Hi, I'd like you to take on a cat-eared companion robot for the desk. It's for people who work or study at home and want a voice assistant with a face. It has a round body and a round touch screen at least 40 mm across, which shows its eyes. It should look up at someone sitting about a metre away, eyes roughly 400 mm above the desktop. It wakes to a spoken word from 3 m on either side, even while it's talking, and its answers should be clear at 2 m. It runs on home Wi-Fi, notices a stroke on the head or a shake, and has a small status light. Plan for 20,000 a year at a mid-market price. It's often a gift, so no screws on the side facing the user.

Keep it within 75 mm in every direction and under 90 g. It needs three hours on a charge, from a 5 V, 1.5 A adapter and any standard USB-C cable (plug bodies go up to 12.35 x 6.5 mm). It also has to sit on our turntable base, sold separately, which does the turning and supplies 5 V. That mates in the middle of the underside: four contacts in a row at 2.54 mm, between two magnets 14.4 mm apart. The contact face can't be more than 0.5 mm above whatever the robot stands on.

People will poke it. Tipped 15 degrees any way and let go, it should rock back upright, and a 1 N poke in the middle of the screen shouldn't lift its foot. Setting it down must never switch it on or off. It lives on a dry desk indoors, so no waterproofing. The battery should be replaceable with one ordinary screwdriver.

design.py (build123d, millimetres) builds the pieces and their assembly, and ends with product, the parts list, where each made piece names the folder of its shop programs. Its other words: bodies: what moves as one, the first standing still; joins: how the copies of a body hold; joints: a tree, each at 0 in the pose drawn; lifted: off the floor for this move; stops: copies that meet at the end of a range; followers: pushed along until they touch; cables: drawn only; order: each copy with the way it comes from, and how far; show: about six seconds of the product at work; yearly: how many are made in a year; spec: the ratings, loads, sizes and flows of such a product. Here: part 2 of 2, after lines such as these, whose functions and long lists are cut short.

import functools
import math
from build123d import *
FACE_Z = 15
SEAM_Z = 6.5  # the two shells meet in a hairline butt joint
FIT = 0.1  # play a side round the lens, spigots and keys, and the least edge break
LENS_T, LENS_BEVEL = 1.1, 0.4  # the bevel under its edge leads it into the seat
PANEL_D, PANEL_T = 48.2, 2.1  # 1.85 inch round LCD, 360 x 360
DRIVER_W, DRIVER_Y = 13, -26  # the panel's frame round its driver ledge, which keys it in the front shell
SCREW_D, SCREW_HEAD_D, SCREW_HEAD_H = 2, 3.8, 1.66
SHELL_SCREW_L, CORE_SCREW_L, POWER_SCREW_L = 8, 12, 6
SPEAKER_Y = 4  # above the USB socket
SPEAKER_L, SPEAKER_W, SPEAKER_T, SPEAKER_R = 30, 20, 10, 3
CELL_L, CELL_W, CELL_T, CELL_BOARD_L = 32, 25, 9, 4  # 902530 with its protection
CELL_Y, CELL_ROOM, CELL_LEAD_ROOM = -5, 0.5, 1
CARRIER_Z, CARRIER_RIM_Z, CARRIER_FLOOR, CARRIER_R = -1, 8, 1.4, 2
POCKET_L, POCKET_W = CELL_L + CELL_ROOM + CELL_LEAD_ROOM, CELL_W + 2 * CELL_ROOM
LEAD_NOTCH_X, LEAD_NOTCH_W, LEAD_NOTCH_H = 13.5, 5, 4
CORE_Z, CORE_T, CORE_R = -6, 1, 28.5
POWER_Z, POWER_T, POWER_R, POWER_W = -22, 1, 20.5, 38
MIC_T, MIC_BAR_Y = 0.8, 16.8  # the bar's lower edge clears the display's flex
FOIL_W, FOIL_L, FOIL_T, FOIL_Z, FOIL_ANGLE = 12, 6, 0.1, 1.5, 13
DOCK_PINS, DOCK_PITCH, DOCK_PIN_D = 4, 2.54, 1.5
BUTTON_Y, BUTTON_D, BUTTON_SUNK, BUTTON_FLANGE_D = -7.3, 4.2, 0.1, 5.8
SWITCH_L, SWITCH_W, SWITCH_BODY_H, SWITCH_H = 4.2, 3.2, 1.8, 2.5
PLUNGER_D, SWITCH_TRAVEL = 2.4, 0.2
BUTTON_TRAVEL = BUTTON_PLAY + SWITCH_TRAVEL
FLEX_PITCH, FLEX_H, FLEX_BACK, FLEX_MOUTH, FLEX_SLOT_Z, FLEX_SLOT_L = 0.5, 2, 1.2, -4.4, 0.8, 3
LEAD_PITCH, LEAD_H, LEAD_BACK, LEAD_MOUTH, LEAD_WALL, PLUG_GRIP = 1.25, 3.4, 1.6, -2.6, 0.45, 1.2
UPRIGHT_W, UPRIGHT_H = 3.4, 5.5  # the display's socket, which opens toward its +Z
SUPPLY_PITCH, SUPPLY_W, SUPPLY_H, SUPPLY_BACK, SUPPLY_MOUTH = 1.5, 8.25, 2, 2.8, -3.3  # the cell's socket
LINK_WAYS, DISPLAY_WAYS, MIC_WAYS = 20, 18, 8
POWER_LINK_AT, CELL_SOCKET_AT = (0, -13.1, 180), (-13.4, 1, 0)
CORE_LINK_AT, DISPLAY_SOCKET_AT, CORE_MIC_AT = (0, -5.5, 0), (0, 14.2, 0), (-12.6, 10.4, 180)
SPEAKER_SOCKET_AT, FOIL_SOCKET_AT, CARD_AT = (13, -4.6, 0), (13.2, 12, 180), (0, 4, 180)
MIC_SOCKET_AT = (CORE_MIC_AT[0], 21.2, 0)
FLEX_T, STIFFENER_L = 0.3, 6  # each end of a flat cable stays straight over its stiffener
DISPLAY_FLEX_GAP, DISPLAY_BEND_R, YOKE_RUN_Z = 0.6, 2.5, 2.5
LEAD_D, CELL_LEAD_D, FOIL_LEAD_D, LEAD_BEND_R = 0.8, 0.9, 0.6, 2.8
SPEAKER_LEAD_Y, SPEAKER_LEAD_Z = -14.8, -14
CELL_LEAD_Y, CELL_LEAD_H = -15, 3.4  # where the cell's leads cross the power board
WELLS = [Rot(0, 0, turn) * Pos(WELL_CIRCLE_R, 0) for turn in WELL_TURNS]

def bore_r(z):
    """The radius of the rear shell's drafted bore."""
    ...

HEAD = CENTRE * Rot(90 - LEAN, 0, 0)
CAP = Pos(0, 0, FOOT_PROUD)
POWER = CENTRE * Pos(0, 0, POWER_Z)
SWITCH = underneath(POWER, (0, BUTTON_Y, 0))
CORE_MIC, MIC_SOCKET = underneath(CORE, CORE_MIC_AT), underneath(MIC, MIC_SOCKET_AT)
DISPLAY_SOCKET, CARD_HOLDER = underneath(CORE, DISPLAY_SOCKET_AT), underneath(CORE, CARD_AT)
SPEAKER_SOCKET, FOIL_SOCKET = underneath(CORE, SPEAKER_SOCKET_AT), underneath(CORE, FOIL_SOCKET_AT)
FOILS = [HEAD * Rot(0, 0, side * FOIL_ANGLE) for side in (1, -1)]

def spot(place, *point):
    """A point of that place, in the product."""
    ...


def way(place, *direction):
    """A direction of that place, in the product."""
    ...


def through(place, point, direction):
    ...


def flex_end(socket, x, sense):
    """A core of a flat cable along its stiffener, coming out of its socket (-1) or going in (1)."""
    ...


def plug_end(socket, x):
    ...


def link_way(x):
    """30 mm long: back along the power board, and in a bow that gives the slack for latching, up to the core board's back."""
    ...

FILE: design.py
def yoke_way(x):
    """35 mm long: out of the yoke's front, and in an S behind it to the core board."""
    start, end = MIC_SOCKET_AT[1] + FLEX_MOUTH + FLEX_SLOT_L - STIFFENER_L, CORE_MIC_AT[1] - FLEX_MOUTH - FLEX_SLOT_L + STIFFENER_L
    front_r, back_r = (SEAM_Z + MIC_T + FLEX_SLOT_Z - YOKE_RUN_Z) / 2, (YOKE_RUN_Z - CORE_Z - CORE_T - FLEX_SLOT_Z) / 2
    across = x - CORE_MIC_AT[0]
    return [
        *flex_end(MIC_SOCKET, x, -1),
        through(HEAD, (across, start - front_r, YOKE_RUN_Z + front_r), (0, 0, -1)),
        *[through(HEAD, (across, y, YOKE_RUN_Z), (0, 1, 0)) for y in (start, end)],
        through(HEAD, (across, end + back_r, YOKE_RUN_Z - back_r), (0, 0, -1)),
        *flex_end(CORE_MIC, -x, 1),
    ]


def display_way(x):
    """From the driver ledge up the panel's back, where it lies loose, and over the cell into the upright socket."""
    back = FACE_Z - LENS_T - PANEL_T
    run, socket_y, tip = back - DISPLAY_FLEX_GAP, DISPLAY_SOCKET_AT[1], UPRIGHT_H - FLEX_SLOT_L
    return [
        through(HEAD, (x, DRIVER_Y + 1, back), (0, 3, -1)),
        *[through(HEAD, (x, y, run), (0, 1, 0)) for y in (DRIVER_Y + 2 * DISPLAY_BEND_R, socket_y - DISPLAY_BEND_R)],
        through(HEAD, (x, socket_y, run - DISPLAY_BEND_R), (0, 0, -1)),
        *[through(DISPLAY_SOCKET, (x, 0, z), (0, 0, -1)) for z in (tip + STIFFENER_L, tip)],
    ]


def cell_way(x):
    """40 mm long: through the carrier's notch, across the front of the power board, and back into the plug."""
    z, grip_y = CARRIER_RIM_Z - LEAD_NOTCH_H / 2, CELL_SOCKET_AT[1] + SUPPLY_MOUTH - PLUG_GRIP
    across, y, height = CELL_SOCKET_AT[0] + x, CELL_LEAD_Y + x * CELL_LEAD_D / SUPPLY_PITCH, POWER_T + CELL_LEAD_H
    return [
        *[through(HEAD, (LEAD_NOTCH_X - x, CELL_Y - below, z), (0, -1, 0)) for below in (CELL_W / 2 - 1, POCKET_W / 2)],
        *[through(POWER, (along, y, height), (-1, 0, 0)) for along in (LEAD_NOTCH_X - x - 2 * LEAD_BEND_R, across + 2 * LEAD_BEND_R)],
        *[through(POWER, (across, along, POWER_T + SUPPLY_H / 2), (0, 1, 0)) for along in (grip_y - LEAD_BEND_R, grip_y)],
    ]


def speaker_way(x):
    """From the box's lower side round the core board's edge."""
    across, start_y, plug_z = x - SPEAKER_SOCKET_AT[0], SPEAKER_Y - SPEAKER_W / 2, CORE_Z + CORE_T + LEAD_H / 2
    return [
        through(HEAD, (across + SPEAKER_R / 2, start_y, SPEAKER_LEAD_Z), (0, -1, 0)),
        through(HEAD, (across, SPEAKER_LEAD_Y + LEAD_BEND_R, SPEAKER_LEAD_Z), (0, -1, 0)),
        *[through(HEAD, (across, SPEAKER_LEAD_Y, z), (0, 0, 1)) for z in (SPEAKER_LEAD_Z + LEAD_BEND_R, plug_z - LEAD_BEND_R)],
        through(HEAD, (across, SPEAKER_LEAD_Y + LEAD_BEND_R, plug_z), (0, 1, 0)),
        plug_end(SPEAKER_SOCKET, x),
    ]


def foil_way(foil, x):
    """Along the crown, well ahead of the antenna, and down beside it to the plug."""
    across, plug_z = -FOIL_SOCKET_AT[0] - x, CORE_Z + CORE_T + LEAD_H / 2
    z, r = FOIL_Z - 2 * x, bore_r(FOIL_Z) - FOIL_T - FOIL_LEAD_D / 2
    leaves = HEAD * Rot(0, 0, math.degrees(math.asin((-across - LEAD_BEND_R) / r)))  # where it leaves the wall
    return [
        *[through(place, (0, r, z), (-1, 0, 0)) for place in (foil, leaves)],
        through(HEAD, (across, math.sqrt(r**2 - across**2) - LEAD_BEND_R, z), (0, -1, 0)),
        through(HEAD, (across, FOIL_SOCKET_AT[1] - LEAD_MOUTH + PLUG_GRIP + FIT, plug_z), (0, -1, 0)),
        plug_end(FOIL_SOCKET, x),
    ]


def cores(route, d, pitch, finishes):
    """Cores that run side by side, one of each finish."""
    return [{"d": d, "finish": finish, "through": route((k - (len(finishes) - 1) / 2) * pitch)} for k, finish in enumerate(finishes)]


FORWARD, BACKWARD, UP = way(HEAD, 0, 0, 1), way(HEAD, 0, 0, -1), way(HEAD, 0, 1, 0)
RED = "#d9403e plastic"
DISPLAY_UNIT = "round touch display 1.85 inch, 360 x 360 LCD with LED backlight, 3.3 V 0.2 W, laminated lens and flex"
SPEAKER_UNIT = "box loudspeaker 30 x 20 x 10, 4 ohm 3 W, with leads"
CELL_UNIT = "lithium polymer pouch cell 902530, 3.7 V 700 mAh, 1.4 A continuous and 2.1 A peak, with protection board, thermistor and AWG 26 leads"
DOCK_UNIT = "magnetic connector, 4 contacts at 2.54, 5 V 2 A, through-hole pins"
SWITCH_UNIT = "tactile switch 4.2 x 3.2 x 2.5, surface mount, 1.6 N"
DOCK_CONTACTS = [f"Dock contact-{k + 1}" for k in range(DOCK_PINS)]
DOCK_COPIES = ["Dock connector-1", "Dock magnet-1", "Dock magnet-2", *DOCK_CONTACTS]
SOLDERED = {
    "Power board-1": ["USB socket-1", "Link socket-1", "Supply socket-1", "Power switch-1", "Dock connector-1", *DOCK_CONTACTS],
    "Core board-1": ["Link socket-2", "Yoke socket-1", "Flex socket-1", "Lead socket-1", "Lead socket-2", "Card holder-1"],
    "Microphone board-1": ["Yoke socket-2"],
}

product = {
    "name": "Cat-eared desktop voice companion",
    "yearly": 20000,
    "pieces": {
        "Rear shell": {"folder": "rear_shell", "material": "ABS", "finish": RED},
        "Front shell": {"folder": "front_shell", "material": "ABS", "finish": RED},
        "Carrier": {"folder": "carrier", "material": "ABS", "finish": "black plastic"},
        "Bottom cap": {"folder": "bottom_cap", "material": "ABS", "finish": RED},
        "Power button": {"folder": "power_button", "material": "ABS", "finish": RED},
        "Foot ring": {"folder": "foot_ring", "material": "rubber EPDM", "finish": "dark grey rubber"},
        "Lens tape": {"folder": "lens_tape", "material": "foam", "finish": "black foam"},
        "Speaker gasket": {"folder": "speaker_gasket", "material": "foam", "finish": "black foam"},
        "Cell pad": {"folder": "cell_pad", "material": "foam", "finish": "white foam"},
        "Microphone seal": {"folder": "microphone_seal", "material": "silicone", "finish": "black rubber"},
        "Dust mesh": {"folder": "dust_mesh", "material": "fabric", "finish": "black fabric"},
        "Core board": {"folder": "core_board", "material": "FR4", "finish": "green"},
        "Power board": {"folder": "power_board", "material": "FR4", "finish": "green"},
        "Microphone board": {"folder": "microphone_board", "material": "FR4", "finish": "green"},
        "Display lens": {"bought": DISPLAY_UNIT, "material": "glass", "finish": "#2b2b29 plastic", "grams": 6.5},
        "Display panel": {"bought": DISPLAY_UNIT, "material": "glass", "finish": "stainless steel", "grams": 6.5},
        "Speaker box": {"bought": SPEAKER_UNIT, "material": "ABS", "finish": "black plastic", "grams": 7.8},
        "Speaker cone": {"bought": SPEAKER_UNIT, "material": "aluminium", "finish": "aluminium", "grams": 0.2},
        "Cell": {"bought": CELL_UNIT, "material": "foil pouch, lithium polymer", "finish": "silver foil", "grams": 13.3},
        "Cell protection": {"bought": CELL_UNIT, "material": "circuit board under polyimide tape", "finish": "yellow tape", "grams": 0.7},
        "Touch foil": {"bought": "self-adhesive copper foil 12 x 6, touch electrode with lead", "material": "copper", "finish": "copper", "grams": 0.06},
        "Dock connector": {"bought": DOCK_UNIT, "material": "LCP", "finish": "black plastic", "grams": 1},
        "Dock magnet": {"bought": DOCK_UNIT, "material": "samarium cobalt", "finish": "nickel", "grams": 0.2},
        "Dock contact": {"bought": DOCK_UNIT, "material": "brass", "finish": "gold", "grams": 0.1},
        "Power switch": {"bought": SWITCH_UNIT, "material": "LCP", "finish": "black plastic", "grams": 0.06},
        "Switch plunger": {"bought": SWITCH_UNIT, "material": "LCP", "finish": "grey plastic", "grams": 0.01},
        "USB socket": {"bought": "USB Type-C receptacle, 16 pins, 5 V 3 A", "material": "stainless steel", "finish": "stainless steel", "grams": 0.8},
        "Link socket": {"bought": "flat cable socket FH12, 20 ways at 0.5", "material": "LCP", "finish": "ivory plastic", "grams": 0.25},
        "Flex socket": {"bought": "flat cable socket, upright, 18 ways at 0.5", "material": "LCP", "finish": "ivory plastic", "grams": 0.23},
        "Yoke socket": {"bought": "flat cable socket FH12, 8 ways at 0.5", "material": "LCP", "finish": "ivory plastic", "grams": 0.13},
        "Card holder": {"bought": "microSD holder 104031, push-pull", "material": "stainless steel", "finish": "stainless steel", "grams": 0.3},
        "Memory card": {"bought": "microSD card 8 GB", "material": "epoxy", "finish": "black plastic", "grams": 0.25},
        "Supply socket": {"bought": "Pico-Lock header 504050, 3 ways at 1.5, 2.5 A", "material": "LCP", "finish": "black plastic", "grams": 0.15},
        "Supply plug": {"bought": "Pico-Lock keyed plug 504051, 3 ways at 1.5, 2.5 A", "material": "PA46", "finish": "black plastic", "grams": 0.06},
        "Lead socket": {"bought": "PicoBlade header 53261, 2 ways at 1.25, 1 A", "material": "PA46", "finish": "ivory plastic", "grams": 0.1},
        "Lead plug": {"bought": "PicoBlade keyed plug 51021, 2 ways at 1.25, 1 A", "material": "PBT", "finish": "white plastic", "grams": 0.04},
        "Shell screw": {"bought": f"TAPPING {SCREW_D}x{SHELL_SCREW_L}"},
        "Core screw": {"bought": f"TAPPING {SCREW_D}x{CORE_SCREW_L}"},
        "Base screw": {"bought": f"TAPPING {SCREW_D}x{POWER_SCREW_L}"},
    },
    "bodies": {"body": ["Rear shell-1"], "button": ["Power button-1"], "plunger": ["Switch plunger-1"]},
    "joins": [
        *[[part, board, "solder"] for board, parts in SOLDERED.items() for part in parts],
        ["Cell protection-1", "Cell-1", "solder"],
        *[[f"Dock magnet-{k}", "Dock connector-1", "glue"] for k in (1, 2)],
        ["Lens tape-1", "Front shell-1", "glue"],
        ["Display lens-1", "Lens tape-1", "glue"],
        ["Cell pad-1", "Carrier-1", "glue"],
        ["Cell-1", "Cell pad-1", "glue"],
        ["Speaker gasket-1", "Speaker box-1", "glue"],
        ["Foot ring-1", "Bottom cap-1", "glue"],
        *[[f"Microphone seal-{k}", "Front shell-1", "press"] for k in (1, 2)],
        ["Supply plug-1", "Supply socket-1", "press"],
        *[[f"Lead plug-{k}", f"Lead socket-{k}", "press"] for k in (1, 2)],
        *[[f"Touch foil-{k}", "Rear shell-1", "glue"] for k in (1, 2)],
        *[[f"Dust mesh-{k}", "Front shell-1", "glue"] for k in (1, 2)],
    ],
    "joints": [
        {"name": "power button", "type": "slide", "on": "body", "moves": "button", "at": spot(CAP, 0, BUTTON_Y, 0), "axis": [0, 0, 1], "range": [0, BUTTON_TRAVEL],
         "lifted": True},
        {"name": "click", "type": "slide", "on": "body", "moves": "plunger", "at": spot(SWITCH, 0, 0, SWITCH_H), "axis": [0, 0, 1], "range": [0, SWITCH_TRAVEL]},
    ],
    "stops": [
        {"joint": "power button", "at": 0, "between": ["Power button-1", "Bottom cap-1"]},
        {"joint": "power button", "at": BUTTON_TRAVEL, "between": ["Power button-1", "Switch plunger-1"]},  # the plunger has bottomed in its switch
    ],
    "followers": [{"joint": "click", "between": ["Switch plunger-1", "Power button-1"], "toward": -1}],
    # Rails
    #   inlets   USB socket or dock connector, from a 5 V adapter of 1.5 A or more, each through a 2 A resettable fuse and a surge clamp:
    #            0.45 A in usual use and 1.3 A at most, charging included
    #   +5V      either inlet through a Schottky diode, for the charger alone: 4.7 V, 0.28 A
    #   VCHG     charger TP4056 to the cell, through the gauge's shunt: 4.2 V, 0.28 A in, 1.6 A peak out; cell leads and plug, 2.5 A
    #   VSYS     either inlet through one Schottky diode, 4.5 V, else the cell through Q1; a diode across Q1 bridges the change-over
    #   VSW      VSYS through the on/off controller's switch: 0.2 A in usual use; 1.2 A mean and 1.6 A peak with radio, card and full
    #            volume together; five cores each way of the link cable, 2.5 A
    #   +3V3     step-down converter on the core board: radio 0.5 A, card 0.1 A, display 0.06 A. With 0.32 ohm in the cell and its path,
    #            it keeps 3.09 V at the peak on a cell at 3.7 V. Below 3.65 V by the gauge the volume is halved, and 3 V holds down to 3.5 V
    #   MIC_BIAS microphone converter: 2.8 V, 1 mA; yoke cable
    # Inputs and outputs
    #   power button         on/off controller MAX16054 on the power board: each press switches VSW on or off, on any supply
    #   display, backlight   radio module's quad SPI, and Q1 on the core board; display flex
    #   touch screen         I2C; display flex
    #   microphones, lamp    ES7210's inputs 1 and 2, and an output of the radio module; yoke cable. The lamp shows through the crown
    #   loudspeaker          ES8311 codec and NS4150B amplifier, 1.4 W and 0.9 A peak; loudspeaker leads
    #   touch foils          two capacitive inputs of the radio module; foil leads
    #   inertial sensor (I2C), memory card   on the core board
    #   fuel gauge (I2C), charge state, switching off, reset, boot   link cable
    #   USB, and the dock's serial pair   ESD diodes on the power board; link cable
    # Each of the three flat cables is one film, drawn core by core
    "cables": [
        *cores(link_way, FLEX_T, FLEX_PITCH, ["white plastic"] * LINK_WAYS),
        *cores(yoke_way, FLEX_T, FLEX_PITCH, ["white plastic"] * MIC_WAYS),
        *cores(display_way, FLEX_T, FLEX_PITCH, ["#b9772a plastic"] * DISPLAY_WAYS),
        *cores(cell_way, CELL_LEAD_D, SUPPLY_PITCH, ["black pvc", "yellow pvc", "red pvc"]),
        *cores(speaker_way, LEAD_D, LEAD_PITCH, ["black pvc", "red pvc"]),
        *[{"d": FOIL_LEAD_D, "finish": "blue pvc", "through": foil_way(foil, side * LEAD_PITCH / 2)} for foil, side in zip(FOILS, (1, -1))],
    ],
    "order": [
        {"put": ["Rear shell-1"]},
        {"put": ["Touch foil-1", "Touch foil-2"], "from": way(HEAD, 0, -1, 2), "travel": 40},
        {"group": "power board", "steps": [
            {"put": ["Power board-1"]},
            {"put": ["USB socket-1", "Link socket-1", "Supply socket-1"], "from": [0, 0, 1], "travel": 10},
            {"put": ["Power switch-1", "Switch plunger-1"], "from": [0, 0, -1], "travel": 10},
            {"put": DOCK_COPIES, "from": [0, 0, -1], "travel": 10},
        ]},
        {"put": ["@power board"], "path": [[0, -2, 0], [0, 0, 3.2], [45 * part for part in FORWARD]]},
        {"group": "bottom cap", "steps": [{"put": ["Bottom cap-1"]}, {"put": ["Power button-1"], "from": [0, 0, 1], "travel": 10}]},
        {"put": ["@bottom cap"], "from": [0, 0, -1], "travel": 15},
        {"put": ["Base screw-1", "Base screw-2"], "from": [0, 0, 1], "travel": 65},
        {"group": "speaker", "steps": [{"put": ["Speaker box-1", "Speaker cone-1"]}, {"put": ["Speaker gasket-1"], "from": BACKWARD, "travel": 10}]},
        {"put": ["@speaker"], "from": FORWARD, "travel": 35},
        # On the bench, the link cable and the yoke cable are latched to the core board; their other ends stay free
        {"group": "core board", "steps": [
            {"put": ["Core board-1"]},
            {"put": ["Link socket-2"], "from": BACKWARD, "travel": 10},
            {"put": ["Yoke socket-1", "Flex socket-1", "Lead socket-1", "Lead socket-2", "Card holder-1"], "from": FORWARD, "travel": 10},
            {"put": ["Memory card-1"], "from": way(HEAD, 0, -1, 0), "travel": 25},
        ]},
        # Once it is down, the link cable is latched at the front of the power board, in the open mouth
        {"put": ["@core board"], "from": FORWARD, "travel": 50},
        {"put": ["Lead plug-1"], "path": [[-4 * part for part in UP], [25 * part for part in FORWARD]]},
        {"put": ["Lead plug-2"], "path": [[4 * part for part in UP], [25 * part for part in FORWARD]]},
        # The cell is plugged in while its carrier is held ahead of the mouth; the unit starts switched off
        {"put": ["Supply plug-1"], "from": [0, -1, 0], "travel": 30},
        {"group": "carrier", "steps": [
            {"put": ["Carrier-1"]},
            {"put": ["Cell pad-1"], "from": FORWARD, "travel": 15},
            {"put": ["Cell-1", "Cell protection-1"], "from": FORWARD, "travel": 20},
        ]},
        {"put": ["@carrier"], "from": FORWARD, "travel": 65},
        {"put": ["Core screw-1", "Core screw-2"], "from": FORWARD, "travel": 85},
        # With the yoke on its pegs, its cable is latched on its front
        {"group": "microphone board", "steps": [{"put": ["Microphone board-1"]}, {"put": ["Yoke socket-2"], "from": FORWARD, "travel": 10}]},
        {"put": ["@microphone board"], "from": FORWARD, "travel": 70},
        {"group": "front shell", "steps": [
            {"put": ["Front shell-1"]},
            {"put": ["Dust mesh-1", "Dust mesh-2"], "from": BACKWARD, "travel": 20},
            {"put": ["Microphone seal-1", "Microphone seal-2"], "from": BACKWARD, "travel": 20},
            {"put": ["Lens tape-1"], "from": FORWARD, "travel": 15},
            {"put": ["Display lens-1", "Display panel-1"], "from": FORWARD, "travel": 25},
        ]},
        # The display's flex, 48 mm free, is latched in the upright socket while the face is held 35 mm ahead, its chin over the socket
        {"put": ["@front shell"], "from": FORWARD, "travel": 95},
        {"put": [f"Shell screw-{k + 1}" for k in range(len(WELLS))], "from": BACKWARD, "travel": 50},
        {"put": ["Foot ring-1"], "from": [0, 0, -1], "travel": 25},
    ],
    "show": [
        {"move": {"power button": BUTTON_TRAVEL}, "seconds": 1},
        {"move": {"power button": 0}, "seconds": 0.5},
        {"light": True, "seconds": 4.5},
    ],
    "spec": {"grams": 77, "volts": 5, "run_hours": 3},
}
